We make robotics teaching kits for secondary schools and sell them through school-supply dealers.
Teachers are asking for a 3D-printed desktop robot arm, driven by hobby servos, that a class can program and take apart.

1. We expect to sell 100 a year. The dealer's margin leaves us a build cost of €40 at most.
2. It picks things off the desk up to 200 mm from its centre, anywhere over at least 160° round it, and sets them down at another height.
3. The payload is 17 g. It grips anything from a playing card to a 25 mm foam cube, and its tips open to at least 60 mm.
4. Standing loose on the desk, it works through a 45-minute lesson with that payload out to 140 mm. For more it may be screwed to our desk boards, which take four M3 countersunk screws, 90° apart on a 135 mm circle.
5. The base and electronics fit in a 170 mm square, supply lead aside. The arm weighs 180 g at most without battery.
6. Pupils will block it. Nothing may break when any joint is held against 0.18 N m.
7. It runs from our 7.4 V two-cell pack (JST XH, two ways) and draws no more than 19 W. One switch stops all motion.
8. It carries our plug-in radio module: 26 × 17 mm, 5 V, 0.2 A, two rows of six pins at 2 mm pitch, the rows 12 mm apart. The pairing button must be reachable. Two of our lamps, 0.3 A together, plug in as well.
9. It is used in dry classrooms at 10 to 35 °C.
10. A teacher can change any servo with a small cross screwdriver and no soldering.

We have filament and resin printers, a laser cutter and a bench lathe and mill. Local firms do sheet metal, moulding, powder printing and circuit boards, and we buy from hobby wholesalers.

# The design

## What 17 g at arm's length asks

Picking in one place and setting down at another height needs yaw, shoulder and elbow. The claw is the fourth drive. I make the upper arm 117 mm between axes, and the forearm 80.5 mm to the claw pivots plus 51 mm to the tips: 248.5 mm straight.

The 200 mm counts at desk height. The claw servo hangs below the forearm, which must therefore slope down about 30° before the pads touch the desk. Reach there is about 115 + 117 = 232 mm.

Loads with the arm level at full stretch:

- Shoulder: the payload asks 0.017 × 9.81 × 0.244 = 0.041 N m. The links add an estimated 0.076, so 0.117 N m in all.
- Elbow: about 0.045 N m, estimated.
- Yaw: friction and acceleration only, on a level desk.

A 9 g micro servo stalls at 0.18 N m. The shoulder then works at 65% of stall, which is for short spells. For a whole lesson I allow half of stall, and I estimate that the payload stays under that out to 175 mm.

| Choice | Taken | Alternative | Why it loses |
|---|---|---|---|
| Drives | 9 g micro servos | standard servos, about 40 g | 4 × 40 = 160 g of the 180 g allowed |
| Elbow servo | at the elbow | in the turret, with a push rod | saves 0.009 × 9.81 × 0.122 = 0.011 N m, but adds a rod and two pivots |
| Yaw bearing | the servo's own bush | ball-race turntable | one more bought part against the €40 |
| Claw | two geared fingers | one moving, one fixed | its tips open only 48 mm at 60°, short of the 60 mm asked |
| Prints | PLA filament | nylon powder | bought in by the piece, and less stiff |

## Keeping it upright on the desk

The base is a 5 mm plate: a ring of 114 mm outside and 87 mm inside, four spokes, and four lugs on the 135 mm circle. The nearest tipping edge is the ring, 57 mm from the axis. Printed solid, the base holds about 47 cm³ × 1.24 = 58 g low down.

At full stretch with payload the arm tips about that edge with roughly 8,000 g·mm, against 5,500 g·mm that hold it. Balance alone would take 2,500 / 57 = 44 g of ballast, and motion needs as much again. That breaks the mass limit, so long reaches use the desk screws.

The receiver board stands behind the middle of the yaw sweep, where it acts as a counterweight. It sits on the diagonal between two lugs. In line with a lug it would cover that lug's screw, since the board spans 55.5 to 85.5 mm from the axis and the screw sits at 67.5.

## A turret made of two servos

The yaw servo hangs upside down. Its stock cross horn is keyed into the underside of the hub and held by four small screws at 7.5 mm radius. A blocked shoulder loads opposite screws with about 0.18 / 0.015 = 12 N.

The shoulder servo lies across the top with 0.3 mm between the cases, which puts the shoulder axis 39.6 mm above the desk.

## Forks that come apart

The upper arm straddles the turret at one end and the forearm at the other. On one side of each joint the stock servo horn sits in a 1 mm pocket under a screw. On the other, an open C of 6.3 mm turns on a 6 mm headed pin.

The C's mouth is 5.7 mm. Take out the horn screw, slide the fork 1.3 mm off the horn, and spring the C off the pin. With a closed hole the glued pin would have to come out.

At 0.18 N m the horn-side plate, 13 × 2.4 mm less pocket and screw hole, has a section modulus of about 62 mm³: 2.9 MPa, low beside the 50 or so that PLA bears along its strands.

## Two fingers, one servo

Each finger carries module 1 teeth, 16 to the full circle. The pivots are 17.1 mm apart, a little over 0.2 mm beyond tight mesh, so that printed teeth run freely. At 60° a finger, the pads clear 80 mm.

At half of stall each pad presses with 0.09 / 2 / 0.046 = 1 N. With a friction of 0.35, two pads hold 0.7 N against a payload of 0.17 N.

Play in teeth and pivot would leave a card loose, so the servo is driven 5° past shut. If only the idle finger is blocked at stall, a tooth takes 0.18 / 0.00855 = 21 N, about 11 MPa at its root.

## Printing the pieces

At 100 a year, filament printing needs no tooling. Screws of 2 mm form their own thread in 1.6 mm holes, which saves inserts.

| Piece | Material | Process | What it asks of the shape |
|---|---|---|---|
| Base | PLA | printed flat, solid | horn pocket bridged |
| Bracket | PLA | printed upright | yaw ear seats on the bed; supports under cheek and in lead slot |
| Upper arm | PLA | printed on its back | strands along both plates; supports under front rungs |
| Forearm | PLA | printed top face down | claw servo's seats look up; supports under lower rungs |
| Fingers | PLA | printed top face down | pocket, stub axle and pads upward |
| Pivot pins, 2 | PLA | printed head down, 0.1 mm layers | solid |
| Receiver board | FR4 | etched, placed, reflowed | holes on the posts' 24 mm square |

Servos, horns, screws, connectors, the slide switch and the cable tie are bought.

## Power, radio and loose leads

At 5 V four stalled servos take 4 × 0.7 × 5 / 4.8 = 2.9 A, the radio 0.2 A and the lamps 0.3 A: 3.4 A, or 17.1 W. With a converter of 89% efficiency that is 19.2 W, 2.6 A from the pack, behind a 3 A fuse. A slide switch on the board's rear edge shuts the converter down; its lever stands 0.75 mm past the edge, for a fingertip. The converter and fuse are not drawn.

The radio module plugs in under the board. It drops clear of its sockets and slides out between the posts, and a pen reaches its button through a 4 mm hole.

The claw and elbow leads run between paired rungs in the upper arm. The 9 mm gap lets their 7.5 mm plugs through. Both cross the elbow close to its axis. The claw servo has a 400 mm lead, the elbow servo 300 mm, the others 250 mm.

## Building and mending it

1. Screw the cross horn and the board to the base.
2. Slide the yaw servo into the bracket from the side, drop the shoulder servo in from above, and screw both.
3. Stand the turret on the cross horn and screw it from below.
4. Lower the upper arm over the turret, draw it onto the horn, screw it, and glue the pin in through the C.
5. Fit the forearm with its servos and fingers, then join it in the same way.
6. Thread the leads, plug them in and set each joint's limits in the controller.

## Check against the brief

| Target | Verdict |
|---|---|
| 100 a year, €40 | Not costed; quotes for 100 a year are due before release. Micro servos with their own horns, PLA, self-threading screws and no bought bearings serve it. |
| 200 mm at the desk, over 160° | Met when screwed down: 232 mm, 180°. Upper arm upright and forearm level, the pads are 39.6 + 117 + 5.8 = 162 mm up. |
| 17 g | To be tested: an estimated 65% of stall at full stretch, for short spells only |
| Card to 25 mm cube, 60 mm opening | Opening met, 80 mm; grip to be tested. Pads meet a cube at their inner edges. |
| Loose to 140 mm for a lesson | To be tested; estimated to stand at 160 mm and tip at about 185. Fast moves need the screws; the speed limit for loose use is still to be worked out. |
| Desk screws | Met: four 3.4 mm countersunk holes, 90° apart on 2 × 67.5 = 135 mm |
| 170 mm square | Met: 150 mm, with lead loops a few millimetres more |
| 180 g | Not shown: 125 g, perhaps 150 g with the solid base and some 10 g more for the leads; to be weighed with converter, fuse and shoulder spring |
| 0.18 N m at a blocked joint | To be tested. The prints see about 11 MPa or less in the cases worked out; a blocked yaw, the servo gears and the hold of the open Cs are open. Yaw and Cs must be worked out; if gears strip, metal-geared servos must replace these. |
| 7.4 V, 19 W | Missed at 89%: 19.2 W with all servos stalled. The converter must better 17.1 / 19 = 90%, to be measured. |
| One switch | Missed in part: it cuts all drives, but the arm then sinks, as the servos have no brake. Before release, a spring at the shoulder must carry the weight of the links, and friction in shoulder and elbow must hold the rest, as in a desk lamp: at least 0.041 N m at the shoulder and 0.045 at the elbow, whose servo then lifts against 0.09, half of stall. Still to be worked out are the spring's pull and anchors, what it does when the forearm is folded back, and how the friction stays steady as it wears. The model has neither spring nor friction. |
| Radio and lamps | Radio met: 2 × 6 ways at 2 mm, rows 12 mm apart, 4 mm hole over the button. Lamps have two 3-way JST SH ports; whether their plugs fit is to be asked. |
| 10 to 35 °C | To be tested with a servo held at stall, which warms its PLA seat; the prints themselves stand 35 °C, but soften near 55 °C, as in a hot car. If the seat gets that warm, bracket and forearm need PETG. |
| Servo change | Met by layout, with spares whose leads have the right length; threads in plastic wear with repeated use, so their life must be tested; if short, they need brass inserts |

Open before release:

- The yaw servo's plain bush carries the whole tipping moment and will wear. If a life test shows it too weak, a plain ring on the hub must take the moment.
- Horn play of 0.5° at the shoulder moves the tips about 2 mm each way; a tighter pocket is to be tried.
- With the upper arm level, the elbow pin's load points into the mouth of its C. The mouth must turn toward the arm's end.
- The servo leads are not clipped and can snag; clips must be added.

design.py (build123d, millimetres) builds the pieces and their assembly, and ends with product, the parts list, where each made piece names the folder of its shop programs. Its other words: bodies: what moves as one, the first standing still; joins: how the copies of a body hold; joints: a tree, each at 0 in the pose drawn; couples: gears, screws, belts and cables; cables: drawn only; order: each copy with the way it comes from, and how far; show: about six seconds of the product at work; in_place: wound, tied or threaded where it sits; carries: the load of its use; yearly: how many are made in a year; spec: the ratings, loads, sizes and flows of such a product; drives: what moves each axis; tools: tool points with their payload. Part 1 of 2:

FILE: design.py
"""Printed desktop arm with four micro servos: yaw, shoulder, elbow and a geared claw."""
import math

from build123d import *


# Pose. In each link's own frame x points forward, y to the horn side and z up.
YAW = -39.5  # heading of the arm from +x
LEAN = -9  # upper arm from upright
DROOP = 30  # forearm below level
GAPE = 5  # each finger from shut

# Micro servo. Origin: on the output axis, in the underside of the ears; the lead leaves at +x.
SERVO_L, SERVO_W = 22.8, 12.2
SERVO_UP, SERVO_DOWN = 6.8, 15.9  # case above and below the origin
SERVO_NOSE = 6.1  # output axis from the nearer end
LEAD_RECESS = 1.5
SERVO_TAIL = SERVO_NOSE - SERVO_L
SERVO_MID = SERVO_NOSE - SERVO_L / 2
EAR_SPAN, EAR_T, EAR_PITCH, EAR_HOLE = 32.3, 2.5, 27.8, 2
EAR_HOLES = (SERVO_MID - EAR_PITCH / 2, SERVO_MID + EAR_PITCH / 2)
COLLAR_D, COLLAR_H, IDLER_CAP_D = 11.6, 4, 5.6
SPLINE_D, SPLINE_TEETH, SPLINE_H, SPLINE_GROOVE = 4.8, 21, 3, 0.3
SPLINE_TOP = SERVO_UP + COLLAR_H + SPLINE_H
SPLINE_BORE = 6  # depth of the plain hole in which the horn's screw cuts its thread
LEAD_Z = 4 - SERVO_DOWN  # where the lead leaves the case
CASE_SCREW_D, CASE_SCREW_H, CASE_SCREW_INSET = 2.2, 0.8, 1.5
CASE_SCREWS = [(SERVO_MID + i * (SERVO_L / 2 - CASE_SCREW_INSET), j * (SERVO_W / 2 - CASE_SCREW_INSET), -SERVO_DOWN) for i in (-1, 1) for j in (-1, 1)]
HORN_HUB_D, HORN_ROOT_D, HORN_TIP_D, HORN_REACH = 7.2, 6, 3.2, 18  # single-arm horn, as sold
CROSS_REACH, CROSS_SINK_D, CROSS_SINK = 15, 4.6, 1  # cross horn, as sold, with a sunk seat for its screw
HORN_T, HORN_WEB, HORN_H, HORN_HOLE = 1.5, 1.2, 3.7, 2.2
ARM_HOLE_D, ARM_HOLE_AT, ARM_HOLE_PITCH = 1.5, 7.5, 2.5  # the row of holes in a horn's arm
HORN_FACE = SPLINE_TOP + HORN_WEB

# Printed fits
SEAT_PLAY = 0.3  # round a servo case
HORN_PLAY = 0.15  # round a horn
PIVOT_PLAY = 0.3  # on the diameter of a plain bearing
GLUE_PLAY = 0.2
LEAD_IN = 0.3
M2, M2_CLEAR = 2, 2.4
PILOT_D, PILOT_DEPTH = 1.6, 6.2  # for the 2 mm thread-forming screws
PLATE = 2.4  # six beads
RUNG = 2

# Base
BASE_T, RING_OD, RING_ID, SPOKE_W, HUB_D = 5, 114, 87, 19.5, 38
LUG_AT, LUG_R, LUG_ROOT_W, LUG_HOLE, LUG_SINK = 67.5, 7, 21, 3.4, 7  # for M3 countersunk desk screws
LUG_ROOT = math.sqrt(RING_OD ** 2 - LUG_ROOT_W ** 2) / 2
YAW_HORN_Z = 1.3  # the cross horn's face lies this far up in the underside, to clear the heads of its screws
CROSS_SCREW_D, CROSS_SCREW_L, CROSS_PILOT_D = 1.4, 4, 1.1  # one through each arm; the tips just break the top face
TONGUE_ANGLE, BOARD_AT = -45, -70.5  # the board stands on the diagonal behind the arm
POST_D, POST_PITCH, POST_TOP = 5.5, 24, 18.6

# Receiver board
BOARD_L, BOARD_W, BOARD_T, BOARD_R, BOARD_HOLE = 30, 31, 1.6, 2.5, 2.2
PIN_PITCH, PIN_W, PIN_HOLE, PIN_OUT, PIN_TAIL = 2.54, 0.64, 1, 6, 3  # 2.54 mm pin header
HEADER_X, HEADER_Y = 3, 4.4  # two headers, set off the pin pitch so that no plug can straddle them
CONTACT_GRIP = 0.04  # a contact is this much narrower than its pin
HEADER_PINS = [(i * PIN_PITCH / 2, j * PIN_PITCH) for i in (-1, 1) for j in (-1, 0, 1)]
HEADERS = [(HEADER_X, -HEADER_Y), (HEADER_X, HEADER_Y)]
PLUG_H, CONTACT_W, CONTACT_H = 14, 1.7, 11
PORTS = [(x + i * PIN_PITCH / 2, y) for x, y in HEADERS for i in (-1, 1)]
PORT_AXES = ("elbow", "yaw", "shoulder", "claw")
LAMP_PORTS, LAMP_PORT_Y = (-3.5, 3.5), -12.1  # JST SH, 3 ways, side entry
SUPPLY_Y, XH_PITCH = 11.7, 2.5  # JST XH, 2 ways
XH_L, XH_W, XH_H, XH_WALL, XH_FLOOR, XH_OFFSET, XH_PLUG_H = 7.4, 5.75, 7, 0.8, 2, 0.5, 7.5
XH_PINS, XH_PIN_H = (-XH_PITCH / 2, XH_PITCH / 2), 6
BATTERY_AT, BATTERY_ANGLE = (-49, 108), 15  # the supply lead's free end lies on the desk
TIE_Z, TIE_W, TIE_T, TIE_HEAD, BUNDLE_D = 15.6, 2.5, 1, (3.6, 5, 4.7), 3  # a cable tie holds that lead to the rear post, above the radio module
BUNDLE_AT = (POST_D + BUNDLE_D) / 2
SOCKET_X, SOCKET_Y, SOCKET_PITCH, SOCKET_WAYS = -7, 6, 2, 6  # under the board
SOCKET_H, SOCKET_BAR, SOCKET_PIN, SOCKET_DEPTH = 4.5, 2, 0.5, 3.5
MODULE_L, MODULE_W, MODULE_T = 26, 17, 1  # unplugs downward and slides out between the posts
SHIELD_X, SHIELD_SIZE = 9.5, (5, 6.5, 1.2)
BUTTON_AT, BUTTON_HOLE = (9.5, -6), 4  # the module's pairing button is pressed with a pen through a hole in the board
SWITCH_X, SWITCH_PEGS, SWITCH_PEG_D = -12.4, 3, 0.9

# Bracket
YAW_SEAT = YAW_HORN_Z + CROSS_SINK + HORN_FACE  # the yaw servo's ears bear here
DECK = YAW_SEAT + 15.8
SHOULDER_Z = YAW_SEAT + SERVO_DOWN + SEAT_PLAY + SERVO_W / 2
END_WALL = 4.6
BRACKET_FRONT, BRACKET_BACK = SERVO_NOSE + SEAT_PLAY + END_WALL, SERVO_TAIL - SEAT_PLAY - END_WALL
BRACKET_FAR = 8.4
SLOT_LOW, SLOT_TOP, SLOT_END = YAW_SEAT + 7.6, YAW_SEAT + 11.6, 3  # way out for the yaw lead
SLOT_IN_LOW, SLOT_IN_TOP = SLOT_LOW - 0.8, SLOT_TOP + 1.2  # the slot widens inward, so that the lead follows the servo in
FRONT_POST_Y, BACK_POST_Y, EAR_POST_H = -0.6, -4, 12
CHEEK_TOP, CHEEK_IN, CHEEK_STEP, CHEEK_OUT, CHEEK_FLAT, CHEEK_BOSS_D = YAW_SEAT + 24.2, -10.4, -12.4, -17.6, 11, 8
CHEEK_WALL = 2

# Upper arm
UPPER_L, UPPER_DEPTH, FORK_W, WAIST_W = 117, 13, 46, 33
CRANK_AT, CRANK_L, WAIST_L = 24.5, 10, 45
RUNGS_AT = (24, 57, 91)
HORN_SINK = 1
FORK_LEAD_IN = 0.5  # round the inner edges of the plates' ends
JAW_ANGLE, JAW_GAP = 38, 5.7  # the C round each pivot pin; its mouth is 0.3 narrower than the journal, and springs over it to part the links
JAW_THROAT, JAW_FLARE = 2.5, 12  # the mouth flares from here, by this angle a side
SERVO_SEAT = FORK_W / 2 - PLATE + HORN_SINK - HORN_FACE  # shoulder and elbow servos' ears bear here

# Pivot pin: a plain headed pin
JOURNAL_D, JOURNAL_L, PIN_HEAD_D, PIN_HEAD_T = 6, 4.5, 8, 2
SHANK_D, SHANK_L, SHANK_ROOM = 4.5, 5, 0.6  # goes in through the C and is glued into the link behind it

# Forearm
FORE_W, NOSE_W, FORE_H = 38, 32.2, 14.6
FORE_BACK, FORE_WALL, FORE_CRANK, FORE_CRANK_L, NOSE_WALL, FORE_FRONT = -13.5, 22.7, 31.8, 5, 55.7, 93.6
NOSE_CHAMFER = 7
ELBOW_BLOCK_Y, CLAW_BLOCK_Y = -1.5, 0.6
CLAW_X, CLAW_SEAT = 80.5, -1.5  # the claw servo's ears bear under the blocks
IDLER_BOSS_D, SPACER_H, STUB_D, STUB_PLAY = 10, 2, 5, 0.3
PIN_BOSS_D, PIN_BOSS_H = 8, 2.8

# Fingers. The outline is the left finger's, shut, about its pivot.
GEAR_MODULE, TEETH, SHIFT, PRESSURE_ANGLE = 1, 16, 0.5, 20
TIP_R, ROOT_R = (GEAR_MODULE * (TEETH / 2 + SHIFT + depth) for depth in (1, -1.25))
GEAR_CENTRES = 17.1  # 0.2 over the tight mesh
FIRST_TOOTH, TOOTH_COUNT = 112.5, 10
FINGER_Z, FINGER_T = 9.4, 5.6
FINGER_L, PAD_L, PAD_W, PAD_DROP = 51, 9.5, 4, 3.6
PAD_Y = -GEAR_CENTRES / 2
PAD_CROWN = 0.3  # the idle pad bears at half height, even when its finger cocks in its bearing
FINGER_OUTLINE = [(0, 6.5), (21, 17.5), (35, 17), (FINGER_L, 2), (FINGER_L, PAD_Y), (FINGER_L - PAD_L, PAD_Y), (FINGER_L - PAD_L, 0.5), (34.5, 7.5), (21, 7.5), (5, -4)]
FINGER_HORN_ANGLE = 30
HORN_SCREW_L, FINGER_SCREW_L, HUB_SCREW_L, IDLER_SCREW_L = 8, 10, 6, 12  # each goes 4.8 or more into its plastic
FLANGE_D, FLANGE_T = 6.8, 0.5  # washer head of the finger and horn screws

# Each servo's place in the link that holds it
SIDEWAYS, OVER = Rot(-90, 0, 0), Rot(180, 0, 0)
YAW_SERVO = Pos(0, 0, YAW_SEAT) * OVER
SHOULDER_SERVO = Pos(0, SERVO_SEAT, SHOULDER_Z) * SIDEWAYS
ELBOW_SERVO = Pos(0, SERVO_SEAT, 0) * SIDEWAYS * Rot(0, 0, 180)
CLAW_SERVO = Pos(CLAW_X, -PAD_Y, CLAW_SEAT - EAR_T)

LOW = (Align.CENTER, Align.CENTER, Align.MIN)
HIGH = (Align.CENTER, Align.CENTER, Align.MAX)


def across(y):
    """The plane at y whose sketch shows x and z, and which extrudes toward -y."""
    return Plane.XZ.offset(-y)


def span(a0, a1, b0, b1):
    """A rectangle between two pairs of limits."""
    return Face(Wire.make_polygon([(a0, b0), (a1, b0), (a1, b1), (a0, b1)]))


def horn_outline(play=0.0, arms=1, reach=HORN_REACH):
    """A horn seen along its axis, its first arm toward +x."""
    root, tip, end = HORN_ROOT_D / 2 + play, HORN_TIP_D / 2 + play, reach - HORN_TIP_D / 2
    with BuildSketch(mode=Mode.PRIVATE) as outline:
        Circle(HORN_HUB_D / 2 + play)
        with PolarLocations(0, arms):
            Polygon((0, -root), (end, -tip), (end, tip), (0, root), align=None)
        with PolarLocations(end, arms):
            Circle(tip)
    return outline.sketch


def spline_outline():
    with BuildSketch(mode=Mode.PRIVATE) as outline:
        Circle(SPLINE_D / 2)
        with PolarLocations(SPLINE_D / 2, SPLINE_TEETH):
            Rectangle(SPLINE_GROOVE, SPLINE_GROOVE, rotation=45, mode=Mode.SUBTRACT)
    return outline.sketch


def tooth_outline():
    """One involute tooth along +x."""
    alpha, pitch_r = math.radians(PRESSURE_ANGLE), GEAR_MODULE * TEETH / 2
    base_r = pitch_r * math.cos(alpha)
    at_base = (math.pi / 2 + 2 * SHIFT * math.tan(alpha)) / TEETH + math.tan(alpha) - alpha

    def flank(r, side):
        roll = math.acos(min(base_r / r, 1))
        half = at_base - math.tan(roll) + roll
        return r * math.cos(half), side * r * math.sin(half)

    radii = (base_r, pitch_r + SHIFT * GEAR_MODULE, TIP_R)
    with BuildSketch(mode=Mode.PRIVATE) as outline:
        with BuildLine():
            for side in (-1, 1):
                Line((0, 0), flank(base_r, side))
                ThreePointArc(*[flank(r, side) for r in radii])
            ThreePointArc(flank(TIP_R, -1), (TIP_R, 0), flank(TIP_R, 1))
        make_face()
    return outline.sketch


def finger_outline(first_tooth, count):
    tooth, step = tooth_outline(), 360 / TEETH
    with BuildSketch(mode=Mode.PRIVATE) as outline:
        Circle(ROOT_R)
        with PolarLocations(0, count, first_tooth, count * step):
            add(tooth)
        Polygon(*FINGER_OUTLINE[::-1], align=None)
    return outline.sketch


def lug_outline():
    """A tapered foot with a round end, along +x."""
    reach = LUG_ROOT - LUG_AT
    slant = math.atan2(LUG_ROOT_W / 2, reach) - math.acos(LUG_R / math.hypot(LUG_ROOT_W / 2, reach))
    x, y = LUG_AT + LUG_R * math.cos(slant), LUG_R * math.sin(slant)
    with BuildSketch(mode=Mode.PRIVATE) as outline:
        with BuildLine():
            Polyline((x, y), (LUG_ROOT, LUG_ROOT_W / 2), (LUG_ROOT, -LUG_ROOT_W / 2), (x, -y))
            ThreePointArc((x, -y), (LUG_AT + LUG_R, 0), (x, y))
        make_face()
    return outline.sketch


def pilot_hole():
    """A blind hole with a lead-in, from z = 0 down."""
    with BuildPart(mode=Mode.PRIVATE) as hole:
        Cylinder(PILOT_D / 2, PILOT_DEPTH, align=HIGH)
        Cone(PILOT_D / 2, PILOT_D / 2 + LEAD_IN, LEAD_IN, align=HIGH)
    return hole.part


def seat_mouth():
    """The lead-in of a servo's seat: two bevels from z = 0 down, where the ends of its case go in."""
    with BuildPart(mode=Mode.PRIVATE) as mouth:
        with BuildSketch(Plane.XZ):
            with Locations((SERVO_MID, 0)):
                Trapezoid(SERVO_L + 2 * (SEAT_PLAY + LEAD_IN), LEAD_IN, 45, rotation=180, align=(Align.CENTER, Align.MIN))
        extrude(amount=SERVO_W / 2 + SEAT_PLAY, both=True)
    return mouth.part


def make_base():
    pocket, lug = horn_outline(HORN_PLAY, 4, CROSS_REACH), lug_outline()
    with BuildPart() as base:
        with BuildSketch():
            Circle(RING_OD / 2)
            with Locations(Rot(0, 0, TONGUE_ANGLE) * Pos(BOARD_AT + BOARD_R, 0)):
                RectangleRounded(BOARD_L + 2 * BOARD_R, BOARD_W, BOARD_R)
            Circle(RING_ID / 2, mode=Mode.SUBTRACT)
            Circle(HUB_D / 2)
            with PolarLocations(0, 4):
                add(lug)
                Rectangle(LUG_ROOT, SPOKE_W, align=(Align.MIN, Align.CENTER))
        extrude(amount=BASE_T)
        with Locations((0, 0, BASE_T)), PolarLocations(LUG_AT, 4):
            CounterSinkHole(LUG_HOLE / 2, LUG_SINK / 2, counter_sink_angle=90)
        # The yaw horn is keyed into the underside and screwed to it by all four arms; its hub comes up through the top
        extrude(Rot(0, 0, TONGUE_ANGLE) * pocket, YAW_HORN_Z + HORN_T, mode=Mode.SUBTRACT)
        chamfer([e for e in base.edges(Select.LAST) if abs(e.bounding_box().max.Z) < 1e-3], LEAD_IN)
        with Locations((0, 0, BASE_T)):
            Hole(HORN_HUB_D / 2 + HORN_PLAY)
            with PolarLocations(ARM_HOLE_AT, 4, TONGUE_ANGLE):
                Hole(CROSS_PILOT_D / 2)
        # Posts for the board
        with Locations(Rot(0, 0, TONGUE_ANGLE) * Pos(BOARD_AT, 0, POST_TOP)), GridLocations(POST_PITCH, POST_PITCH, 2, 2):
            Cylinder(POST_D / 2, POST_TOP - BASE_T, align=HIGH)
            CounterSinkHole(PILOT_D / 2, M2_CLEAR / 2, PILOT_DEPTH + 1, counter_sink_angle=90)
    return base.part


def make_bracket():
    pilot, mouth = pilot_hole(), seat_mouth()
    front, back = BRACKET_FRONT - END_WALL, BRACKET_BACK + END_WALL
    side = SERVO_W / 2 + SEAT_PLAY
    with BuildPart() as bracket:
        # End walls and far wall round the yaw servo
        with BuildSketch(Plane.XY.offset(YAW_SEAT)):
            add(span(BRACKET_BACK, BRACKET_FRONT, -SERVO_W / 2, BRACKET_FAR))
            add(span(back, front, -side, side), mode=Mode.SUBTRACT)
        extrude(amount=DECK - YAW_SEAT)
        # Deck that ties the end walls on the near side and carries the cheek
        with BuildSketch(Plane.XY.offset(SLOT_TOP)):
            add(span(BRACKET_BACK, BRACKET_FRONT, CHEEK_STEP, 0))
            add(span(back, front, -side, side), mode=Mode.SUBTRACT)
        extrude(amount=DECK - SLOT_TOP)
        # Slot for the yaw lead, open to the near side
        with BuildSketch(across(SLOT_END)):
            Polygon((front, SLOT_IN_LOW), (BRACKET_FRONT, SLOT_LOW), (BRACKET_FRONT, SLOT_TOP), (front, SLOT_IN_TOP), align=None)
        extrude(amount=SLOT_END + side, mode=Mode.SUBTRACT)
        # Posts for the shoulder servo's ears
        with BuildSketch(Plane.XY.offset(DECK)):
            add(span(front, BRACKET_FRONT, FRONT_POST_Y, SERVO_SEAT))
            add(span(BRACKET_BACK, back, BACK_POST_Y, SERVO_SEAT))
        extrude(amount=EAR_POST_H)
        # Cheek that carries the pivot pin
        with BuildSketch(Plane.XY.offset(SLOT_TOP)):
            flat, wall = CHEEK_FLAT / 2, CHEEK_STEP - CHEEK_WALL
            Polygon((BRACKET_BACK, CHEEK_STEP), (BRACKET_BACK, wall), (CHEEK_OUT - wall - flat, wall), (-flat, CHEEK_OUT), (flat, CHEEK_OUT), (BRACKET_FRONT, CHEEK_STEP), (BRACKET_FRONT, CHEEK_IN), (CHEEK_IN - CHEEK_STEP, CHEEK_IN), (0, CHEEK_STEP), align=None)
        extrude(amount=CHEEK_TOP - SLOT_TOP)
        with Locations(across(CHEEK_STEP) * Pos(0, SHOULDER_Z)):
            Cylinder(CHEEK_BOSS_D / 2, FORE_W / 2 + CHEEK_STEP, align=LOW)
        with Locations(across(-FORE_W / 2) * Pos(0, SHOULDER_Z)):
            CounterSinkHole((SHANK_D + GLUE_PLAY) / 2, (SHANK_D + GLUE_PLAY) / 2 + LEAD_IN, SHANK_L + SHANK_ROOM, counter_sink_angle=90)
        # Lead-ins: the yaw servo comes in from the near side, the shoulder servo from above
        with Locations(across(-SERVO_W / 2) * Pos(0, SLOT_TOP - side), Pos(0, SERVO_SEAT - SERVO_W / 2, DECK + EAR_POST_H)):
            add(mouth, mode=Mode.SUBTRACT)
        # Pilot holes for the ear screws
        with Locations(YAW_SERVO, SHOULDER_SERVO), Locations(*[(x, 0) for x in EAR_HOLES]):
            add(pilot, mode=Mode.SUBTRACT)
    return bracket.part


def make_upper_arm():
    pocket = horn_outline(HORN_PLAY)
    r, fork, waist = UPPER_DEPTH / 2, FORK_W / 2, WAIST_W / 2
    run = [(fork, -r), (fork, CRANK_AT), (waist, CRANK_AT + CRANK_L), (waist, CRANK_AT + CRANK_L + WAIST_L), (fork, CRANK_AT + 2 * CRANK_L + WAIST_L), (fork, UPPER_L + r)]
    mouth = [(0, JAW_GAP / 2), (JAW_THROAT, JAW_GAP / 2), (JAW_THROAT + r, JAW_GAP / 2 + r * math.tan(math.radians(JAW_FLARE)))]
    with BuildPart() as arm:
        # Two cranked plates with round ends
        with BuildSketch(Plane.YZ):
            Polygon(*run, *[(y - PLATE, z) for y, z in run[::-1]], align=None)
            mirror(about=Plane.YZ)
        extrude(amount=r, both=True)
        with BuildSketch(Plane.XZ):
            with Locations((0, UPPER_L / 2)):
                SlotCenterToCenter(UPPER_L, UPPER_DEPTH, rotation=90)
        extrude(amount=FORK_W, both=True, mode=Mode.INTERSECT)
        chamfer([e for e in arm.edges().filter_by(GeomType.CIRCLE) if abs(e.center().Y) < fork - PLATE / 2], FORK_LEAD_IN)
        # Rungs in pairs; the leads run between them
        for z, width in zip(RUNGS_AT, (FORK_W, WAIST_W, FORK_W)):
            with Locations((0, 0, z)), GridLocations(UPPER_DEPTH - RUNG, 0, 2, 1):
                Box(RUNG, width - PLATE, RUNG)
        for z, way in ((0, -1), (UPPER_L, 1)):
            # Idle side: an open C for the pivot pin
            with BuildSketch(across(PLATE - fork)):
                with Locations(Pos(0, z) * Rot(0, 0, way * JAW_ANGLE)):
                    Circle((JOURNAL_D + PIVOT_PLAY) / 2)
                    Polygon(*[(x, -y) for x, y in mouth], *mouth[::-1], align=None)
            extrude(amount=PLATE, mode=Mode.SUBTRACT)
            with Locations(across(-fork) * Pos(0, z)):
                Cone(JOURNAL_D / 2, (JOURNAL_D + PIVOT_PLAY) / 2 + LEAD_IN, PIVOT_PLAY / 2 + LEAD_IN, align=HIGH, mode=Mode.SUBTRACT)
            # Driven side: pocket for the horn, its arm along the plate, and hole for its screw
            face = Plane((0, fork - PLATE, z), x_dir=(0, 0, -way), z_dir=(0, 1, 0))
            extrude(face * pocket, HORN_SINK, mode=Mode.SUBTRACT)
            chamfer([e for e in arm.edges(Select.LAST) if abs(e.bounding_box().max.Y - face.origin.Y) < 1e-3], LEAD_IN)
            with Locations(face):
                Cylinder(M2_CLEAR / 2, PLATE, align=LOW, mode=Mode.SUBTRACT)
    return arm.part


def make_forearm():
    pilot, mouth = pilot_hole(), seat_mouth()
    root, nose, top = FORE_W / 2, NOSE_W / 2, FORE_H / 2
    crank_end = FORE_CRANK + FORE_CRANK_L
    claw_back, claw_front = CLAW_X + SERVO_TAIL - SEAT_PLAY, CLAW_X + SERVO_NOSE + SEAT_PLAY
    mitre = PLATE * math.tan(math.pi / 8)
    with BuildPart() as arm:
        with BuildSketch():
            # Idle-side plate, running on round the nose
            Polygon((FORE_BACK, -root), (FORE_CRANK, -root), (crank_end, -nose), (FORE_FRONT - NOSE_CHAMFER, -nose), (FORE_FRONT, NOSE_CHAMFER - nose), (FORE_FRONT, CLAW_BLOCK_Y),
                    (FORE_FRONT - PLATE, CLAW_BLOCK_Y), (FORE_FRONT - PLATE, NOSE_CHAMFER - nose + mitre), (FORE_FRONT - NOSE_CHAMFER - mitre, PLATE - nose),
                    (crank_end, PLATE - nose), (FORE_CRANK, PLATE - root), (FORE_BACK, PLATE - root), align=None)
            # Horn-side plate, between the two cross walls
            Polygon((FORE_WALL, root - PLATE), (FORE_CRANK, root - PLATE), (crank_end, nose - PLATE), (NOSE_WALL, nose - PLATE), (NOSE_WALL, nose), (crank_end, nose), (FORE_CRANK, root), (FORE_WALL, root), align=None)
            add(span(FORE_BACK, FORE_BACK + PLATE, -root, SERVO_SEAT))
            add(span(FORE_WALL, FORE_WALL + PLATE, -root, root))
            add(span(NOSE_WALL, NOSE_WALL + PLATE, -nose, nose))
            add(span(NOSE_WALL, claw_back, CLAW_BLOCK_Y, -PAD_Y - SERVO_W / 2 - SEAT_PLAY))
            # Blocks for the elbow servo's ears
            add(span(FORE_BACK, -SERVO_NOSE - SEAT_PLAY, ELBOW_BLOCK_Y, SERVO_SEAT))
            add(span(SEAT_PLAY - SERVO_TAIL, FORE_WALL, ELBOW_BLOCK_Y, SERVO_SEAT))
        extrude(amount=top, both=True)
        # Windows for the claw lead leave two rungs of each cross wall
        for x, y0, y1 in ((FORE_WALL, PLATE - root, ELBOW_BLOCK_Y), (NOSE_WALL, PLATE - nose, CLAW_BLOCK_Y)):
            with BuildSketch(Plane.YZ.offset(x)):
                add(span(y0, y1, RUNG - top, top - RUNG))
            extrude(amount=PLATE, mode=Mode.SUBTRACT)
        # Blocks for the claw servo's ears, and the idle finger's bearing
        with BuildSketch(Plane.XY.offset(CLAW_SEAT)):
            add(span(NOSE_WALL, claw_back, CLAW_BLOCK_Y, nose))
            add(span(claw_front, FORE_FRONT, CLAW_BLOCK_Y, nose))
            add(span(CLAW_X - IDLER_BOSS_D / 2, CLAW_X + IDLER_BOSS_D / 2, -nose, PAD_Y))
            with Locations((CLAW_X, PAD_Y)):
                Circle(IDLER_BOSS_D / 2)
        extrude(amount=top - CLAW_SEAT)
        with Locations((CLAW_X, PAD_Y, top)):
            CounterSinkHole((STUB_D + PIVOT_PLAY) / 2, (STUB_D + PIVOT_PLAY) / 2 + LEAD_IN, counter_sink_angle=90)
        # Boss for the pivot pin
        with Locations(Pos(0, PLATE - root) * SIDEWAYS):
            Cone(PIN_BOSS_D / 2 + PIN_BOSS_H, PIN_BOSS_D / 2, PIN_BOSS_H, align=LOW)
        with Locations(across(-root)):
            CounterSinkHole((SHANK_D + GLUE_PLAY) / 2, (SHANK_D + GLUE_PLAY) / 2 + LEAD_IN, PLATE + PIN_BOSS_H, counter_sink_angle=90)
        # Lead-ins: the elbow servo comes in from above, the claw servo from below
        claw_seat = CLAW_SERVO * Pos(0, 0, EAR_T) * OVER
        with Locations(Pos(0, SERVO_SEAT - SERVO_W / 2, top) * Rot(0, 0, 180), claw_seat):
            add(mouth, mode=Mode.SUBTRACT)
        # Pilot holes for the ear screws
        with Locations(ELBOW_SERVO, claw_seat), Locations(*[(x, 0) for x in EAR_HOLES]):
            add(pilot, mode=Mode.SUBTRACT)
    return arm.part


def make_driven_finger():
    outline, pocket = finger_outline(FIRST_TOOTH, TOOTH_COUNT), horn_outline(HORN_PLAY)
    with BuildPart() as finger:
        extrude(outline, FINGER_T)
        extrude(span(FINGER_L - PAD_L, FINGER_L, PAD_Y, PAD_Y + PAD_W), -PAD_DROP)
        # Pocket for the horn
        extrude(Rot(0, 0, FINGER_HORN_ANGLE) * pocket, CLAW_SEAT - EAR_T + HORN_FACE - FINGER_Z, mode=Mode.SUBTRACT)
        chamfer([e for e in finger.edges(Select.LAST) if abs(e.bounding_box().max.Z) < 1e-3], LEAD_IN)
        Hole(M2_CLEAR / 2)
    return finger.part


def make_idle_finger():
    outline = finger_outline(FIRST_TOOTH - 180 / TEETH, TOOTH_COUNT + 1)
    with BuildPart() as finger:
        extrude(outline, FINGER_T)
        extrude(span(FINGER_L - PAD_L, FINGER_L, PAD_Y, PAD_Y + PAD_W), -PAD_DROP)
        # Crown of the pad
        with BuildSketch(Plane.YZ.offset(FINGER_L)):
            with BuildLine():
                low, high = (PAD_Y + PAD_CROWN, -PAD_DROP), (PAD_Y + PAD_CROWN, FINGER_T)
                ThreePointArc(low, (PAD_Y, (FINGER_T - PAD_DROP) / 2), high)
                Polyline(high, (PAD_Y - PAD_CROWN, FINGER_T), (PAD_Y - PAD_CROWN, -PAD_DROP), low)
            make_face()
        extrude(amount=PAD_L, dir=(-1, 0, 0), mode=Mode.SUBTRACT)
        mirror(about=Plane.XZ, mode=Mode.REPLACE)
        # Spacer and stub axle
        Cylinder(IDLER_BOSS_D / 2, SPACER_H, align=HIGH)
        Cylinder(STUB_D / 2, FINGER_Z - CLAW_SEAT + STUB_PLAY, align=HIGH)
        chamfer(finger.edges().group_by(Axis.Z)[0], LEAD_IN)
        Hole(PILOT_D / 2)
    return finger.part


def make_pivot_pin():
    """z = 0 is the shoulder that bears on the link."""
    with BuildPart() as pin:
        Cylinder(JOURNAL_D / 2, JOURNAL_L, align=LOW)
        with Locations((0, 0, JOURNAL_L)):
            Cylinder(PIN_HEAD_D / 2, PIN_HEAD_T, align=LOW)
        chamfer(pin.edges().filter_by(GeomType.CIRCLE).group_by(Axis.Z)[-1], LEAD_IN)
        # Shank
        Cylinder(SHANK_D / 2, SHANK_L, align=HIGH)
        chamfer(pin.edges().group_by(Axis.Z)[0], LEAD_IN)
    return pin.part


def make_receiver_board():
    with BuildPart() as board:
        with BuildSketch():
            RectangleRounded(BOARD_L, BOARD_W, BOARD_R)
            with GridLocations(POST_PITCH, POST_PITCH, 2, 2):
                Circle(BOARD_HOLE / 2, mode=Mode.SUBTRACT)
            with Locations(*[(x + i, y + j) for x, y in HEADERS for i, j in HEADER_PINS], *[(x, SUPPLY_Y) for x in XH_PINS]):
                Circle(PIN_HOLE / 2, mode=Mode.SUBTRACT)
            with Locations((SWITCH_X, 0)), GridLocations(0, SWITCH_PEGS, 1, 2):
                Circle(SWITCH_PEG_D / 2, mode=Mode.SUBTRACT)
            with Locations(BUTTON_AT):
                Circle(BUTTON_HOLE / 2, mode=Mode.SUBTRACT)
        extrude(amount=BOARD_T)
    return board.part


# Bought parts

def make_servo_case():
    with BuildPart() as case:
        with BuildSketch(Plane.XY.offset(-SERVO_DOWN)):
            with Locations((SERVO_MID, 0)):
                RectangleRounded(SERVO_L, SERVO_W, 0.6)
        extrude(amount=SERVO_DOWN + SERVO_UP)
        for z in (-1.5, LEAD_Z + 1.5):  # seams between cap, middle and floor
            with BuildSketch(Plane.XY.offset(z)):
                with Locations((SERVO_MID, 0)):
                    Rectangle(SERVO_L + 1, SERVO_W + 1)
                    RectangleRounded(SERVO_L - 0.3, SERVO_W - 0.3, 0.5, mode=Mode.SUBTRACT)
            extrude(amount=0.2, mode=Mode.SUBTRACT)
        with BuildSketch():
            with Locations((SERVO_MID, 0)):
                RectangleRounded(EAR_SPAN, SERVO_W, 1)
            with Locations(*[(x, 0) for x in EAR_HOLES]):
                Circle(EAR_HOLE / 2, mode=Mode.SUBTRACT)
        extrude(amount=EAR_T)
        with BuildSketch(Plane.XY.offset(SERVO_UP)):
            Circle(COLLAR_D / 2)
            with Locations((-COLLAR_D / 2 - 0.8, 0)):
                Circle(IDLER_CAP_D / 2)
        extrude(amount=COLLAR_H)
        with Locations((0, 0, SERVO_UP + COLLAR_H)):
            Hole(SPLINE_D / 2 + 0.05, COLLAR_H)
        with Locations(*CASE_SCREWS):
            Cylinder(CASE_SCREW_D / 2, CASE_SCREW_H, align=LOW, mode=Mode.SUBTRACT)
        with Locations((SERVO_NOSE, 0, LEAD_Z)):
            Box(2 * LEAD_RECESS, 4.2, 1.8, mode=Mode.SUBTRACT)
    return case.part


def make_servo_case_screw():
    # One of the four long screws that shut a servo as sold; only its head is drawn
    with BuildPart() as head:
        Cylinder(CASE_SCREW_D / 2, CASE_SCREW_H, align=LOW)
        with PolarLocations(0, 2, angular_range=180):
            Box(1.3, 0.35, 0.4, align=LOW, mode=Mode.SUBTRACT)
    return head.part


def make_servo_output():
    spline = spline_outline()
    with BuildPart() as output:
        with Locations((0, 0, SERVO_UP)):
            Cylinder(SPLINE_D / 2, COLLAR_H, align=LOW)
        extrude(Pos(0, 0, SPLINE_TOP) * spline, -SPLINE_H)
        with Locations((0, 0, SPLINE_TOP)):
            Cylinder(PILOT_D / 2, SPLINE_BORE, align=HIGH, mode=Mode.SUBTRACT)
    return output.part


def horn(arms, reach, sink=0.0):
    """A horn on its spline, in the servo's frame. Its face stands by sink above the seat of its screw."""
    outline, spline, face = horn_outline(0, arms, reach), spline_outline(), HORN_FACE + sink
    holes = int((reach - HORN_TIP_D / 2 - ARM_HOLE_AT) / ARM_HOLE_PITCH) + 1
    with BuildPart() as part:
        extrude(Pos(0, 0, face) * outline, -HORN_T)
        with Locations((0, 0, face)):
            Cylinder(HORN_HUB_D / 2, HORN_H + sink, align=HIGH)
            if sink:
                Hole(CROSS_SINK_D / 2, sink)
            Hole(HORN_HOLE / 2)
            for k in range(holes):
                with PolarLocations(ARM_HOLE_AT + k * ARM_HOLE_PITCH, arms):
                    Hole(ARM_HOLE_D / 2)
        extrude(Pos(0, 0, SPLINE_TOP) * spline, -SPLINE_H, mode=Mode.SUBTRACT)
    return part.part


def make_arm_horn():
    return horn(1, HORN_REACH)


def make_cross_horn():
    return horn(4, CROSS_REACH, CROSS_SINK)


def screw(length, head_d, head_h, d=M2, pointed=False, flange=False):
    """A pan head screw for plastics with a cross recess, its shank toward -z."""
    tip_r, tip_l = (0.2, 1.6) if pointed else (d / 2 - 0.25, 0.25)
    under = FLANGE_T if flange else 0
    with BuildPart() as part:
        with BuildSketch(Plane.XZ):
            with BuildLine():
                rim = [(FLANGE_D / 2, 0), (FLANGE_D / 2, under), (head_d / 2, under)] if flange else [(head_d / 2, 0)]
                Polyline((0, under + head_h), (0, -length), (tip_r, -length), (d / 2, tip_l - length), (d / 2, 0), *rim, (head_d / 2, under + 0.4 * head_h))
                RadiusArc((head_d / 2, under + 0.4 * head_h), (0.3 * head_d, under + head_h), -head_h)
                Line((0.3 * head_d, under + head_h), (0, under + head_h))
            make_face()
        revolve(axis=Axis.Z)
        with Locations((0, 0, under + head_h)), PolarLocations(0, 2, angular_range=180):
            Box(0.55 * head_d, d / 4, 0.6 * head_h, align=HIGH, mode=Mode.SUBTRACT)
    return part.part


def make_ear_screw():
    return screw(8, 3.8, 1.66, pointed=True)


def make_horn_screw():
    return screw(HORN_SCREW_L, 4.6, 1.6, flange=True)


def make_finger_screw():
    return screw(FINGER_SCREW_L, 4.6, 1.6, flange=True)


def make_idler_screw():
    return screw(IDLER_SCREW_L, 4.6, 1.6, pointed=True, flange=True)


def make_hub_screw():
    return screw(HUB_SCREW_L, 4, 1.6)


def make_cross_screw():
    return screw(CROSS_SCREW_L, 2.6, 1, CROSS_SCREW_D)


def make_cable_tie():
    """Drawn tight round a post at the origin and the supply lead beside it at +x, its tail cut off."""
    slant = math.acos((POST_D - BUNDLE_D) / (POST_D + BUNDLE_D))
    c, s = math.cos(slant), math.sin(slant)
    with BuildPart() as tie:
        with BuildSketch():
            for grow, mode in ((TIE_T, Mode.ADD), (0, Mode.SUBTRACT)):
                post, lead = POST_D / 2 + grow, BUNDLE_D / 2 + grow
                Polygon((post * c, -post * s), (BUNDLE_AT + lead * c, -lead * s), (BUNDLE_AT + lead * c, lead * s), (post * c, post * s), align=None, mode=mode)
                Circle(post, mode=mode)
                with Locations((BUNDLE_AT, 0)):
                    Circle(lead, mode=mode)
        extrude(amount=TIE_W / 2, both=True)
        with Locations((BUNDLE_AT + BUNDLE_D / 2, 0)):
            Box(*TIE_HEAD, align=(Align.MIN, Align.CENTER, Align.CENTER))
    return tie.part


def make_servo_header():
    with BuildPart() as header:
        Box(2 * PIN_PITCH, 3 * PIN_PITCH, PIN_PITCH, align=LOW)
        with Locations(*HEADER_PINS):
            Box(PIN_W, PIN_W, PIN_PITCH, align=LOW, mode=Mode.SUBTRACT)
    return header.part


def square_pin(below, above):
    with BuildPart() as pin:
        with Locations((0, 0, -below)):
            Box(PIN_W, PIN_W, below + above, align=LOW)
        chamfer(pin.edges().group_by(Axis.Z)[-1], PIN_W / 4)
    return pin.part


def make_header_pin():
    return square_pin(PIN_TAIL, PIN_PITCH + PIN_OUT)


def make_servo_plug():
    with BuildPart() as plug:
        Box(PIN_PITCH - 0.04, 3 * PIN_PITCH - 0.12, PLUG_H, align=LOW)
        with GridLocations(0, PIN_PITCH, 1, 3):
            with Locations((0, 0, PLUG_H)):
                Box(CONTACT_W, CONTACT_W, PLUG_H - 1, align=HIGH, mode=Mode.SUBTRACT)
            Box(PIN_W, PIN_W, PLUG_H, align=LOW, mode=Mode.SUBTRACT)
            with Locations((PIN_PITCH / 2, 0, PLUG_H / 2), (PIN_PITCH / 2, 0, 1.5)):  # latch windows
                Box(1, 1.3, 1.8, mode=Mode.SUBTRACT)
    return plug.part


def make_plug_contact():
    with BuildPart() as contact:
        with Locations((0, 0, 1)):
            Box(CONTACT_W, CONTACT_W, CONTACT_H, align=LOW)
            Box(PIN_W - CONTACT_GRIP, PIN_W - CONTACT_GRIP, PIN_OUT, align=LOW, mode=Mode.SUBTRACT)
    return contact.part


def make_lamp_port():
    with BuildPart() as port:
        with Locations((0, -0.45)):
            Box(5, 4.25, 2.9, align=LOW)
        with Locations((0, -1.2, 1.6)):
            Box(3.8, 3, 1.7, mode=Mode.SUBTRACT)
    return port.part


def make_slide_switch():
    """Its lever slides along y and reaches past the board's edge at -x."""
    with BuildPart() as switch:
        Box(2.7, 6.7, 1.4, align=LOW)
        with Locations((-1.35, 1, 0.3)):
            Box(4, 1.3, 0.8, align=LOW)
        with GridLocations(0, SWITCH_PEGS, 1, 2):
            Cylinder(SWITCH_PEG_D / 2 - 0.07, 0.8, align=HIGH)
    return switch.part


def make_xh_shroud():
    """The housing of a 2-way JST XH socket, with the slot that keys its plug."""
    with BuildPart() as shroud:
        with Locations((0, XH_OFFSET)):
            Box(XH_L, XH_W, XH_H, align=LOW)
            with Locations((0, 0, XH_FLOOR)):
                Box(XH_L - 2 * XH_WALL, XH_W - 2 * XH_WALL, XH_H, align=LOW, mode=Mode.SUBTRACT)
                with Locations((0, -XH_W / 2)):
                    Box(1.5, 2 * XH_WALL, XH_H, align=LOW, mode=Mode.SUBTRACT)
        with GridLocations(XH_PITCH, 0, 2, 1):
            Box(PIN_W, PIN_W, XH_FLOOR, align=LOW, mode=Mode.SUBTRACT)
    return shroud.part


def make_supply_pin():
    return square_pin(PIN_TAIL, XH_PIN_H)


def make_battery_pin():
    return square_pin(0, XH_PIN_H)


def make_supply_plug():
    with BuildPart() as plug:
        with Locations((0, XH_OFFSET, XH_FLOOR)):
            Box(XH_L - 2 * XH_WALL, XH_W - 2 * XH_WALL, XH_PLUG_H, align=LOW)
            with Locations((0, XH_WALL - XH_W / 2)):
                Box(1.3, 2 * XH_WALL, XH_PLUG_H, align=LOW)
        with Locations(*[(x, 0, XH_FLOOR) for x in XH_PINS]):
            Box(CONTACT_W, CONTACT_W, XH_PLUG_H, align=LOW, mode=Mode.SUBTRACT)
    return plug.part


def make_supply_contact():
    with BuildPart() as contact:
        with Locations((0, 0, XH_FLOOR)):
            Box(CONTACT_W, CONTACT_W, XH_PIN_H, align=LOW)
        Box(PIN_W - CONTACT_GRIP, PIN_W - CONTACT_GRIP, XH_PIN_H + 0.5, align=LOW, mode=Mode.SUBTRACT)
    return contact.part


def make_module_socket():
    with BuildPart() as socket:
        Box(SOCKET_WAYS * SOCKET_PITCH + 0.4, 2.4, SOCKET_H, align=HIGH)
        with Locations((0, 0, -SOCKET_H)), GridLocations(SOCKET_PITCH, 0, SOCKET_WAYS, 1):
            Box(SOCKET_PIN - CONTACT_GRIP, SOCKET_PIN - CONTACT_GRIP, SOCKET_DEPTH + 0.3, align=LOW, mode=Mode.SUBTRACT)
    return socket.part


def make_radio_module():
    # Outline, pins and the larger parts only
    with BuildPart() as module:
        with BuildSketch():
            RectangleRounded(MODULE_L, MODULE_W, 1)
        extrude(amount=-MODULE_T)
        with Locations((SOCKET_X, -SOCKET_Y), (SOCKET_X, SOCKET_Y)):
            Box(SOCKET_WAYS * SOCKET_PITCH, SOCKET_PITCH, SOCKET_BAR, align=LOW)
            with GridLocations(SOCKET_PITCH, 0, SOCKET_WAYS, 1):
                Box(SOCKET_PIN, SOCKET_PIN, SOCKET_BAR + SOCKET_DEPTH, align=LOW)
        with Locations(BUTTON_AT):  # pairing button
            Box(4, 4, 1, align=LOW)
            Cylinder(1.4, 1.8, align=LOW)
        with Locations((SOCKET_X, 0)):  # controller chip
            Box(5, 5, 0.9, align=LOW)
    return module.part


def make_radio_shield():
    with BuildPart() as shield:
        with Locations((SHIELD_X, 0.5)):
            Box(*SHIELD_SIZE, align=LOW)
        chamfer(shield.edges().group_by(Axis.Z)[-1], 0.2)
    return shield.part

# Frames of the links, and places of the parts on them
TURRET = Rot(0, 0, YAW)
UPPER = TURRET * Pos(0, 0, SHOULDER_Z) * Rot(0, LEAN, 0)
FORE = UPPER * Pos(0, 0, UPPER_L) * Rot(0, DROOP - LEAN, 0)
DRIVEN = FORE * Pos(CLAW_X, -PAD_Y, FINGER_Z) * Rot(0, 0, GAPE)
IDLE = FORE * Pos(CLAW_X, PAD_Y, FINGER_Z) * Rot(0, 0, -GAPE)
TONGUE = Rot(0, 0, TONGUE_ANGLE)
BOARD = TONGUE * Pos(BOARD_AT, 0, POST_TOP)
BOARD_TOP = BOARD * Pos(0, 0, BOARD_T)
RADIO = BOARD * Pos(0, 0, -SOCKET_H - SOCKET_BAR)
SUPPLY = BOARD_TOP * Pos(0, SUPPLY_Y)
TIE = TONGUE * Pos(BOARD_AT - POST_PITCH / 2, POST_PITCH / 2, TIE_Z) * Rot(0, 0, 90)
BATTERY = Pos(*BATTERY_AT, XH_W / 2 - XH_OFFSET) * Rot(0, 0, BATTERY_ANGLE) * SIDEWAYS * Rot(0, 0, 180)
SERVOS = {"yaw": TURRET * YAW_SERVO, "shoulder": TURRET * SHOULDER_SERVO, "elbow": FORE * ELBOW_SERVO, "claw": FORE * CLAW_SERVO}
PIVOTS = [TURRET * across(-FORE_W / 2).location * Pos(0, SHOULDER_Z), FORE * across(-FORE_W / 2).location]
HORNS = {
    "yaw": TONGUE * YAW_SERVO,
    "shoulder": UPPER * Pos(0, SERVO_SEAT, 0) * SIDEWAYS * Rot(0, 0, -90),
    "elbow": UPPER * Pos(0, SERVO_SEAT, UPPER_L) * SIDEWAYS * Rot(0, 0, 90),
    "claw": SERVOS["claw"] * Rot(0, 0, GAPE + FINGER_HORN_ANGLE),
}
PLUG_PLACES = {axis: BOARD_TOP * Pos(*port, PIN_PITCH) for axis, port in zip(PORT_AXES, PORTS)}
EAR_SCREWS = [place * Pos(x, 0, 0) * (OVER if axis == "claw" else Pos(0, 0, EAR_T)) for axis, place in SERVOS.items() for x in EAR_HOLES]

if __name__ == "__main__":
    case, case_screw, output = make_servo_case(), make_servo_case_screw(), make_servo_output()
    arm_horn, pin = make_arm_horn(), make_pivot_pin()
    ear_screw, horn_screw, cross_screw = make_ear_screw(), make_horn_screw(), make_cross_screw()
    plug, contact, lamp_port, module_socket = make_servo_plug(), make_plug_contact(), make_lamp_port(), make_module_socket()
    header, header_pin, shroud = make_servo_header(), make_header_pin(), make_xh_shroud()
    supply_pin, supply_contact, battery_pin = make_supply_pin(), make_supply_contact(), make_battery_pin()
    assembly = Compound(children=[
        Location() * make_base(),  # Base-1
        TURRET * make_bracket(),  # Bracket-1
        UPPER * make_upper_arm(),  # Upper arm-1
        FORE * make_forearm(),  # Forearm-1
        DRIVEN * make_driven_finger(),  # Driven finger-1
        IDLE * make_idle_finger(),  # Idle finger-1
        *[place * pin for place in PIVOTS],  # Pivot pin
        *[place * case for place in SERVOS.values()],  # Servo case
        *[place * Pos(at) * case_screw for place in SERVOS.values() for at in CASE_SCREWS],  # Servo case screw
        *[place * output for place in HORNS.values()],  # Servo output
        *[HORNS[axis] * arm_horn for axis in ("shoulder", "elbow", "claw")],  # Arm horn
        HORNS["yaw"] * make_cross_horn(),  # Cross horn-1
        *[HORNS["yaw"] * at * Pos(0, 0, HORN_FACE + CROSS_SINK) * cross_screw for at in PolarLocations(ARM_HOLE_AT, 4)],  # Cross screw
        *[place * ear_screw for place in EAR_SCREWS],  # Ear screw
        *[UPPER * Pos(0, FORK_W / 2, z) * SIDEWAYS * horn_screw for z in (0, UPPER_L)],  # Horn screw
        HORNS["yaw"] * Pos(0, 0, HORN_FACE) * make_hub_screw(),  # Hub screw-1
        DRIVEN * Pos(0, 0, FINGER_T) * make_finger_screw(),  # Finger screw-1
        IDLE * Pos(0, 0, CLAW_SEAT - STUB_PLAY - FINGER_Z) * OVER * make_idler_screw(),  # Idler screw-1
        BOARD * make_receiver_board(),  # Receiver board-1
        *[BOARD_TOP * at * ear_screw for at in GridLocations(POST_PITCH, POST_PITCH, 2, 2)],  # Board screw
        *[BOARD_TOP * Pos(at) * header for at in HEADERS],  # Servo header
        *[BOARD_TOP * Pos(at) * Pos(spot) * header_pin for at in HEADERS for spot in HEADER_PINS],  # Header pin
        *[place * plug for place in PLUG_PLACES.values()],  # Servo plug
        *[place * Pos(0, k * PIN_PITCH) * contact for place in PLUG_PLACES.values() for k in (-1, 0, 1)],  # Plug contact
        *[BOARD_TOP * Pos(x, LAMP_PORT_Y) * lamp_port for x in LAMP_PORTS],  # Lamp port
        BOARD_TOP * Pos(SWITCH_X, 0) * make_slide_switch(),  # Slide switch-1
        SUPPLY * shroud,  # Supply socket-1
        *[SUPPLY * Pos(x, 0) * supply_pin for x in XH_PINS],  # Supply pin
        SUPPLY * make_supply_plug(),  # Supply plug-1
        *[SUPPLY * Pos(x, 0) * supply_contact for x in XH_PINS],  # Supply contact
        BATTERY * shroud,  # Battery plug-1
        *[BATTERY * Pos(x, 0) * battery_pin for x in XH_PINS],  # Battery pin
        TIE * make_cable_tie(),  # Cable tie-1
        *[BOARD * Pos(SOCKET_X, side * SOCKET_Y) * module_socket for side in (-1, 1)],  # Module socket
        RADIO * make_radio_module(),  # Radio module-1
        RADIO * make_radio_shield(),  # Radio shield-1
    ])

# Leads. Each route lists the link that a point rides on and its place in that link's frame.
WIRE_D, WIRE_PITCH = 1.1, 1.15
SERVO_WIRES = ("#5b2a1c plastic", "#c62a17 plastic", "#f08a12 plastic")
FRAMES = {"base": TONGUE, "turret": TURRET, "upper arm": UPPER, "forearm": FORE}
TIED_AT = (BOARD_AT - POST_PITCH / 2, POST_PITCH / 2 + BUNDLE_AT)
ROUTES = {
    "yaw": [("turret", 12, 0, 28), ("turret", 19.5, -3.5, 32.5), ("turret", 18, -8.5, 43.5), ("turret", 3, -12.5, 51.5), ("turret", -21, -12.5, 45),
            ("base", -46, -30.5, 26), ("base", -48, -37, 15), ("base", -43, -49.5, 7), ("base", -63, -46.5, 9.5), ("base", -73.5, -29.5, 31.5),
            ("base", -68, -15, 47.5)],
    "shoulder": [("turret", 10, -4.5, 39.5), ("turret", 17, 1.5, 39), ("turret", 16, 12.5, 44), ("turret", 7, 12.5, 55.5), ("turret", -4.5, 14, 60.5),
                 ("turret", -11.5, 17.5, 50.5), ("turret", -14.5, 19, 36), ("turret", -27, 15, 27), ("base", -45, 11.5, 28), ("base", -54, 15, 39.5),
                 ("base", -64, 11.5, 48), ("base", -68, 6.5, 44.5)],
    "elbow": [("forearm", -9, -7, -2.5), ("forearm", -9, -8.5, -7), ("forearm", -5, -7.5, -13), ("upper arm", 2, -9.5, 90.5), ("upper arm", -1.5, -7, 77),
              ("upper arm", 0, 1, 56), ("upper arm", -2, 5.5, 40), ("upper arm", -0.5, 7, 30), ("upper arm", 1.5, 4, 22.5), ("upper arm", 2, -4, 21),
              ("upper arm", -0.5, -12, 25), ("upper arm", -8, -11.5, 30), ("base", -35, -5, 44), ("base", -38, 0, 24), ("base", -47.5, 3, 24),
              ("base", -53.5, 3, 41), ("base", -60.5, -1.5, 48), ("base", -67, -4, 46.5)],
    "claw": [("forearm", 92, 4.5, -16.5), ("forearm", 89, -4.5, -17.5), ("forearm", 75, -5.5, -14.5), ("forearm", 57, -8, -1.5), ("forearm", 38, -9.5, 3.5),
             ("forearm", 26, -8.5, 2.5), ("forearm", 15, -12, -1), ("forearm", 5, -13.5, -5), ("forearm", -1.5, -5.5, -10.5), ("upper arm", 0.5, -4.5, 90),
             ("upper arm", 3, -1, 74), ("upper arm", 2.5, 5, 58), ("upper arm", 3, 3, 41), ("upper arm", -8.5, 2.5, 28), ("base", -47, -19.5, 35),
             ("base", -59.5, -17.5, 39.5), ("base", -62.5, -16.5, 60), ("base", -63, -9, 63.5), ("base", -66, 0.5, 50)],
    "supply": [("base", -78, 13, 35.5), ("base", -84.5, 16, 30), ("base", TIED_AT[0], TIED_AT[1] + 0.8, TIE_Z + 4), *[("base", *TIED_AT, TIE_Z + rise) for rise in (0, -4)],
               ("base", -83.5, 18, 5), ("base", -95.5, 31.5, 2)],
}


def point(place, *at):
    return (place * Pos(*at)).position


def way(place, *direction):
    return point(place, *direction) - place.position


def ribbon(start, route, end, finishes, d):
    """Wires side by side. start and end: body, point, direction and the step from wire to wire."""
    bodies = [start[0], *(row[0] for row in route), end[0]]
    points = [start[1], *(point(FRAMES[body], *at) for body, *at in route), end[1]]
    chords = [b - a for a, b in zip(points, points[1:])]
    ways = [start[2], *((a / a.length ** 2 + b / b.length ** 2).normalized() for a, b in zip(chords, chords[1:])), end[2]]
    sides = [start[3].normalized()]
    for a, b in zip(ways, ways[1:]):
        sides.append(sides[-1] - (a + b) * (sides[-1].dot(b) / (1 + a.dot(b))))
    twist = math.atan2(sides[-1].cross(end[3]).dot(end[2]), sides[-1].dot(end[3]))
    turns = [twist * k / len(chords) for k in range(len(points))]
    steps = [(s * math.cos(t) + w.cross(s) * math.sin(t)) * (d + 0.05) for s, w, t in zip(sides, ways, turns)]
    steps[0], steps[-1] = start[3], end[3]
    return [{"d": d, "finish": finish, "through": [[body, tuple(p + step * (k - (len(finishes) - 1) / 2)), tuple(w)] for body, p, w, step in zip(bodies, points, ways, steps)]}
            for k, finish in enumerate(finishes)]


def servo_lead(axis):
    servo, plug = SERVOS[axis], PLUG_PLACES[axis]
    start = (ROUTES[axis][0][0], point(servo, SERVO_NOSE - LEAD_RECESS, 0, LEAD_Z), way(servo, 1, 0, 0), way(servo, 0, WIRE_PITCH, 0))
    end = ("base", point(plug, 0, 0, CONTACT_H + 1), way(plug, 0, 0, -1), way(plug, 0, PIN_PITCH, 0))
    return ribbon(start, ROUTES[axis], end, SERVO_WIRES, WIRE_D)


def supply_lead():
    start = ("base", point(SUPPLY, 0, 0, XH_FLOOR + XH_PIN_H), way(SUPPLY, 0, 0, 1), way(SUPPLY, XH_PITCH, 0, 0))
    end = ("base", point(BATTERY, 0, 0, 0), way(BATTERY, 0, 0, 1), way(BATTERY, XH_PITCH, 0, 0))
    return ribbon(start, ROUTES["supply"], end, ("red plastic", "black plastic"), 1.4)


def copies(name, first, last):
    return [f"{name}-{k}" for k in range(first, last + 1)]


def servo_parts(n):
    """The parts of servo n that stay with its case."""
    return [f"Servo case-{n}", *copies("Servo case screw", 4 * n - 3, 4 * n)]


def ear_screws(n):
    return copies("Ear screw", 2 * n - 1, 2 * n)


def put(names, place, direction, travel):
    return {"put": names, "from": tuple(way(place, *direction)), "travel": travel}


def hinge(name, on, moves, place, axis, limits):
    return {"name": name, "type": "hinge", "on": on, "moves": moves, "at": tuple(place.position), "axis": tuple(way(place, *axis)), "range": limits}


def printed(folder, finish="#f1f0ea plastic"):
    return {"folder": folder, "material": "PLA", "finish": finish}


def bought(name, material, finish, grams, **more):
    return {"bought": name, "material": material, "finish": finish, "grams": grams, **more}


def screw_for_plastics(head, d, pitch, length, finish, grams):
    """A screw that forms its own thread."""
    thread = {"male": True, "d": d, "pitch": -pitch, "from": [0, 0, 0], "to": [0, 0, -length]}
    return bought(f"{head} head screw for plastics {d}x{length}, cross recess", "steel", finish, grams, threads=[thread])


STALL, PAYLOAD = 0.18, 0.017  # N m, kg
SQUEEZE = 5  # the claw is driven this far past shut: the play of its teeth and idler takes up 3.2, the rest presses the pads
SERVO = "hobby servo micro 9 g, SG90 type, 180 deg, plastic gears, 0.18 N m and 0.7 A stalled at 4.8 V"
SERVO_PLUG = "servo plug, 3 ways at 2.54 mm, 3 A"
HEADER = "pin header 2x3, 2.54 mm pitch, straight, 3 A"
XH_SOCKET, XH_PLUG = "socket JST XH, 2 ways, upright, 3 A", "plug JST XH, 2 ways, 3 A"
XH_INLINE = "in-line battery connector JST XH, 2 ways, 7.4 V 3 A"
RADIO_MODULE = "ESP32-C3 radio controller module, 2.4 GHz, 5 V 0.2 A"
HEADER_PARTS = [[f"Servo header-{n}", *copies("Header pin", 6 * n - 5, 6 * n)] for n in (1, 2)]
SUPPLY_PARTS = ["Supply socket-1", *copies("Supply pin", 1, 2)]
SLIP = HORN_SINK + SEAT_PLAY  # a fork goes on this far to one side, 0.3 clear of the horn and 0.3 of the idle side, and is then drawn onto the horn
DUCK = YAW_SEAT + SERVO_DOWN + 0.1 - SLOT_TOP  # the yaw servo slides in this far below its seat, under the cheek
UP, DOWN = (0, 0, 1), (0, 0, -1)
WORLD = Location()

product = {
    "name": "Printed desktop servo arm",
    "yearly": 100,
    "pieces": {
        "Base": printed("base"),
        "Bracket": printed("bracket"),
        "Upper arm": printed("upper_arm"),
        "Forearm": printed("forearm"),
        "Driven finger": printed("driven_finger"),
        "Idle finger": printed("idle_finger", "#23272e plastic"),
        "Pivot pin": printed("pivot_pin"),
        "Receiver board": {"folder": "receiver_board", "material": "FR4", "finish": "black plastic"},
        "Servo case": bought(SERVO, "pa6, glass-filled", "black plastic", 8.75),
        "Servo case screw": bought(SERVO, "steel", "zinc steel", 0.02),
        "Servo output": bought(SERVO, "pom", "white plastic", 0.15),
        "Arm horn": bought(SERVO, "pom", "white plastic", 0.3),
        "Cross horn": bought(SERVO, "pom", "white plastic", 0.5),
        "Ear screw": {"bought": "TAPPING 2x8"},
        "Board screw": {"bought": "TAPPING 2x8", "finish": "blackened steel"},
        "Horn screw": screw_for_plastics("washer", M2, 0.9, HORN_SCREW_L, "chrome", 0.45),
        "Hub screw": screw_for_plastics("pan", M2, 0.9, HUB_SCREW_L, "zinc steel", 0.25),
        "Cross screw": screw_for_plastics("pan", CROSS_SCREW_D, 0.5, CROSS_SCREW_L, "zinc steel", 0.07),
        "Finger screw": screw_for_plastics("washer", M2, 0.9, FINGER_SCREW_L, "chrome", 0.5),
        "Idler screw": screw_for_plastics("washer", M2, 0.9, IDLER_SCREW_L, "chrome", 0.55),
        "Servo header": bought(HEADER, "pbt, glass-filled", "black plastic", 0.13),
        "Header pin": bought(HEADER, "brass", "gold", 0.04),
        "Servo plug": bought(SERVO_PLUG, "pa6", "black plastic", 0.2),
        "Plug contact": bought(SERVO_PLUG, "brass", "zinc steel", 0.06),
        "Lamp port": bought("socket JST SH, 3 ways, side entry", "pa6", "#e8e2d0 plastic", 0.1),
        "Slide switch": bought("slide switch, 2 positions, side lever, surface mount with 2 pegs", "pa6", "black plastic", 0.1),
        "Supply socket": bought(XH_SOCKET, "pa6", "#e8e2d0 plastic", 0.2),
        "Supply pin": bought(XH_SOCKET, "brass", "zinc steel", 0.03),
        "Supply plug": bought(XH_PLUG, "pa6", "#e8e2d0 plastic", 0.17),
        "Supply contact": bought(XH_PLUG, "phosphor bronze", "zinc steel", 0.06),
        "Battery plug": bought(XH_INLINE, "pa6", "white plastic", 0.2),
        "Battery pin": bought(XH_INLINE, "brass", "zinc steel", 0.02),
        "Cable tie": bought("cable tie 2.5 x 100, nylon, 80 N", "pa66", "natural white nylon", 0.15, flexible=True),
        "Module socket": bought("female header 1x6, 2 mm pitch, surface mount", "pbt and brass", "black plastic", 0.25),
        "Radio module": bought(RADIO_MODULE, "FR4", "#14202c plastic", 2),
        "Radio shield": bought(RADIO_MODULE, "nickel silver", "zinc steel", 0.2),
    },
    "bodies": {
        "base": ["Base-1"],
        "turret": ["Bracket-1", "Pivot pin-1", *servo_parts(1), *servo_parts(2), *ear_screws(1), *ear_screws(2)],
        "upper arm": ["Upper arm-1", "Servo output-2", "Servo output-3", *copies("Arm horn", 1, 2), *copies("Horn screw", 1, 2)],
        "forearm": ["Forearm-1", "Pivot pin-2", *servo_parts(3), *servo_parts(4), *ear_screws(3), *ear_screws(4)],
        "driven finger": ["Driven finger-1", "Servo output-4", "Arm horn-3", "Finger screw-1"],
        "idle finger": ["Idle finger-1", "Idler screw-1"],
    },
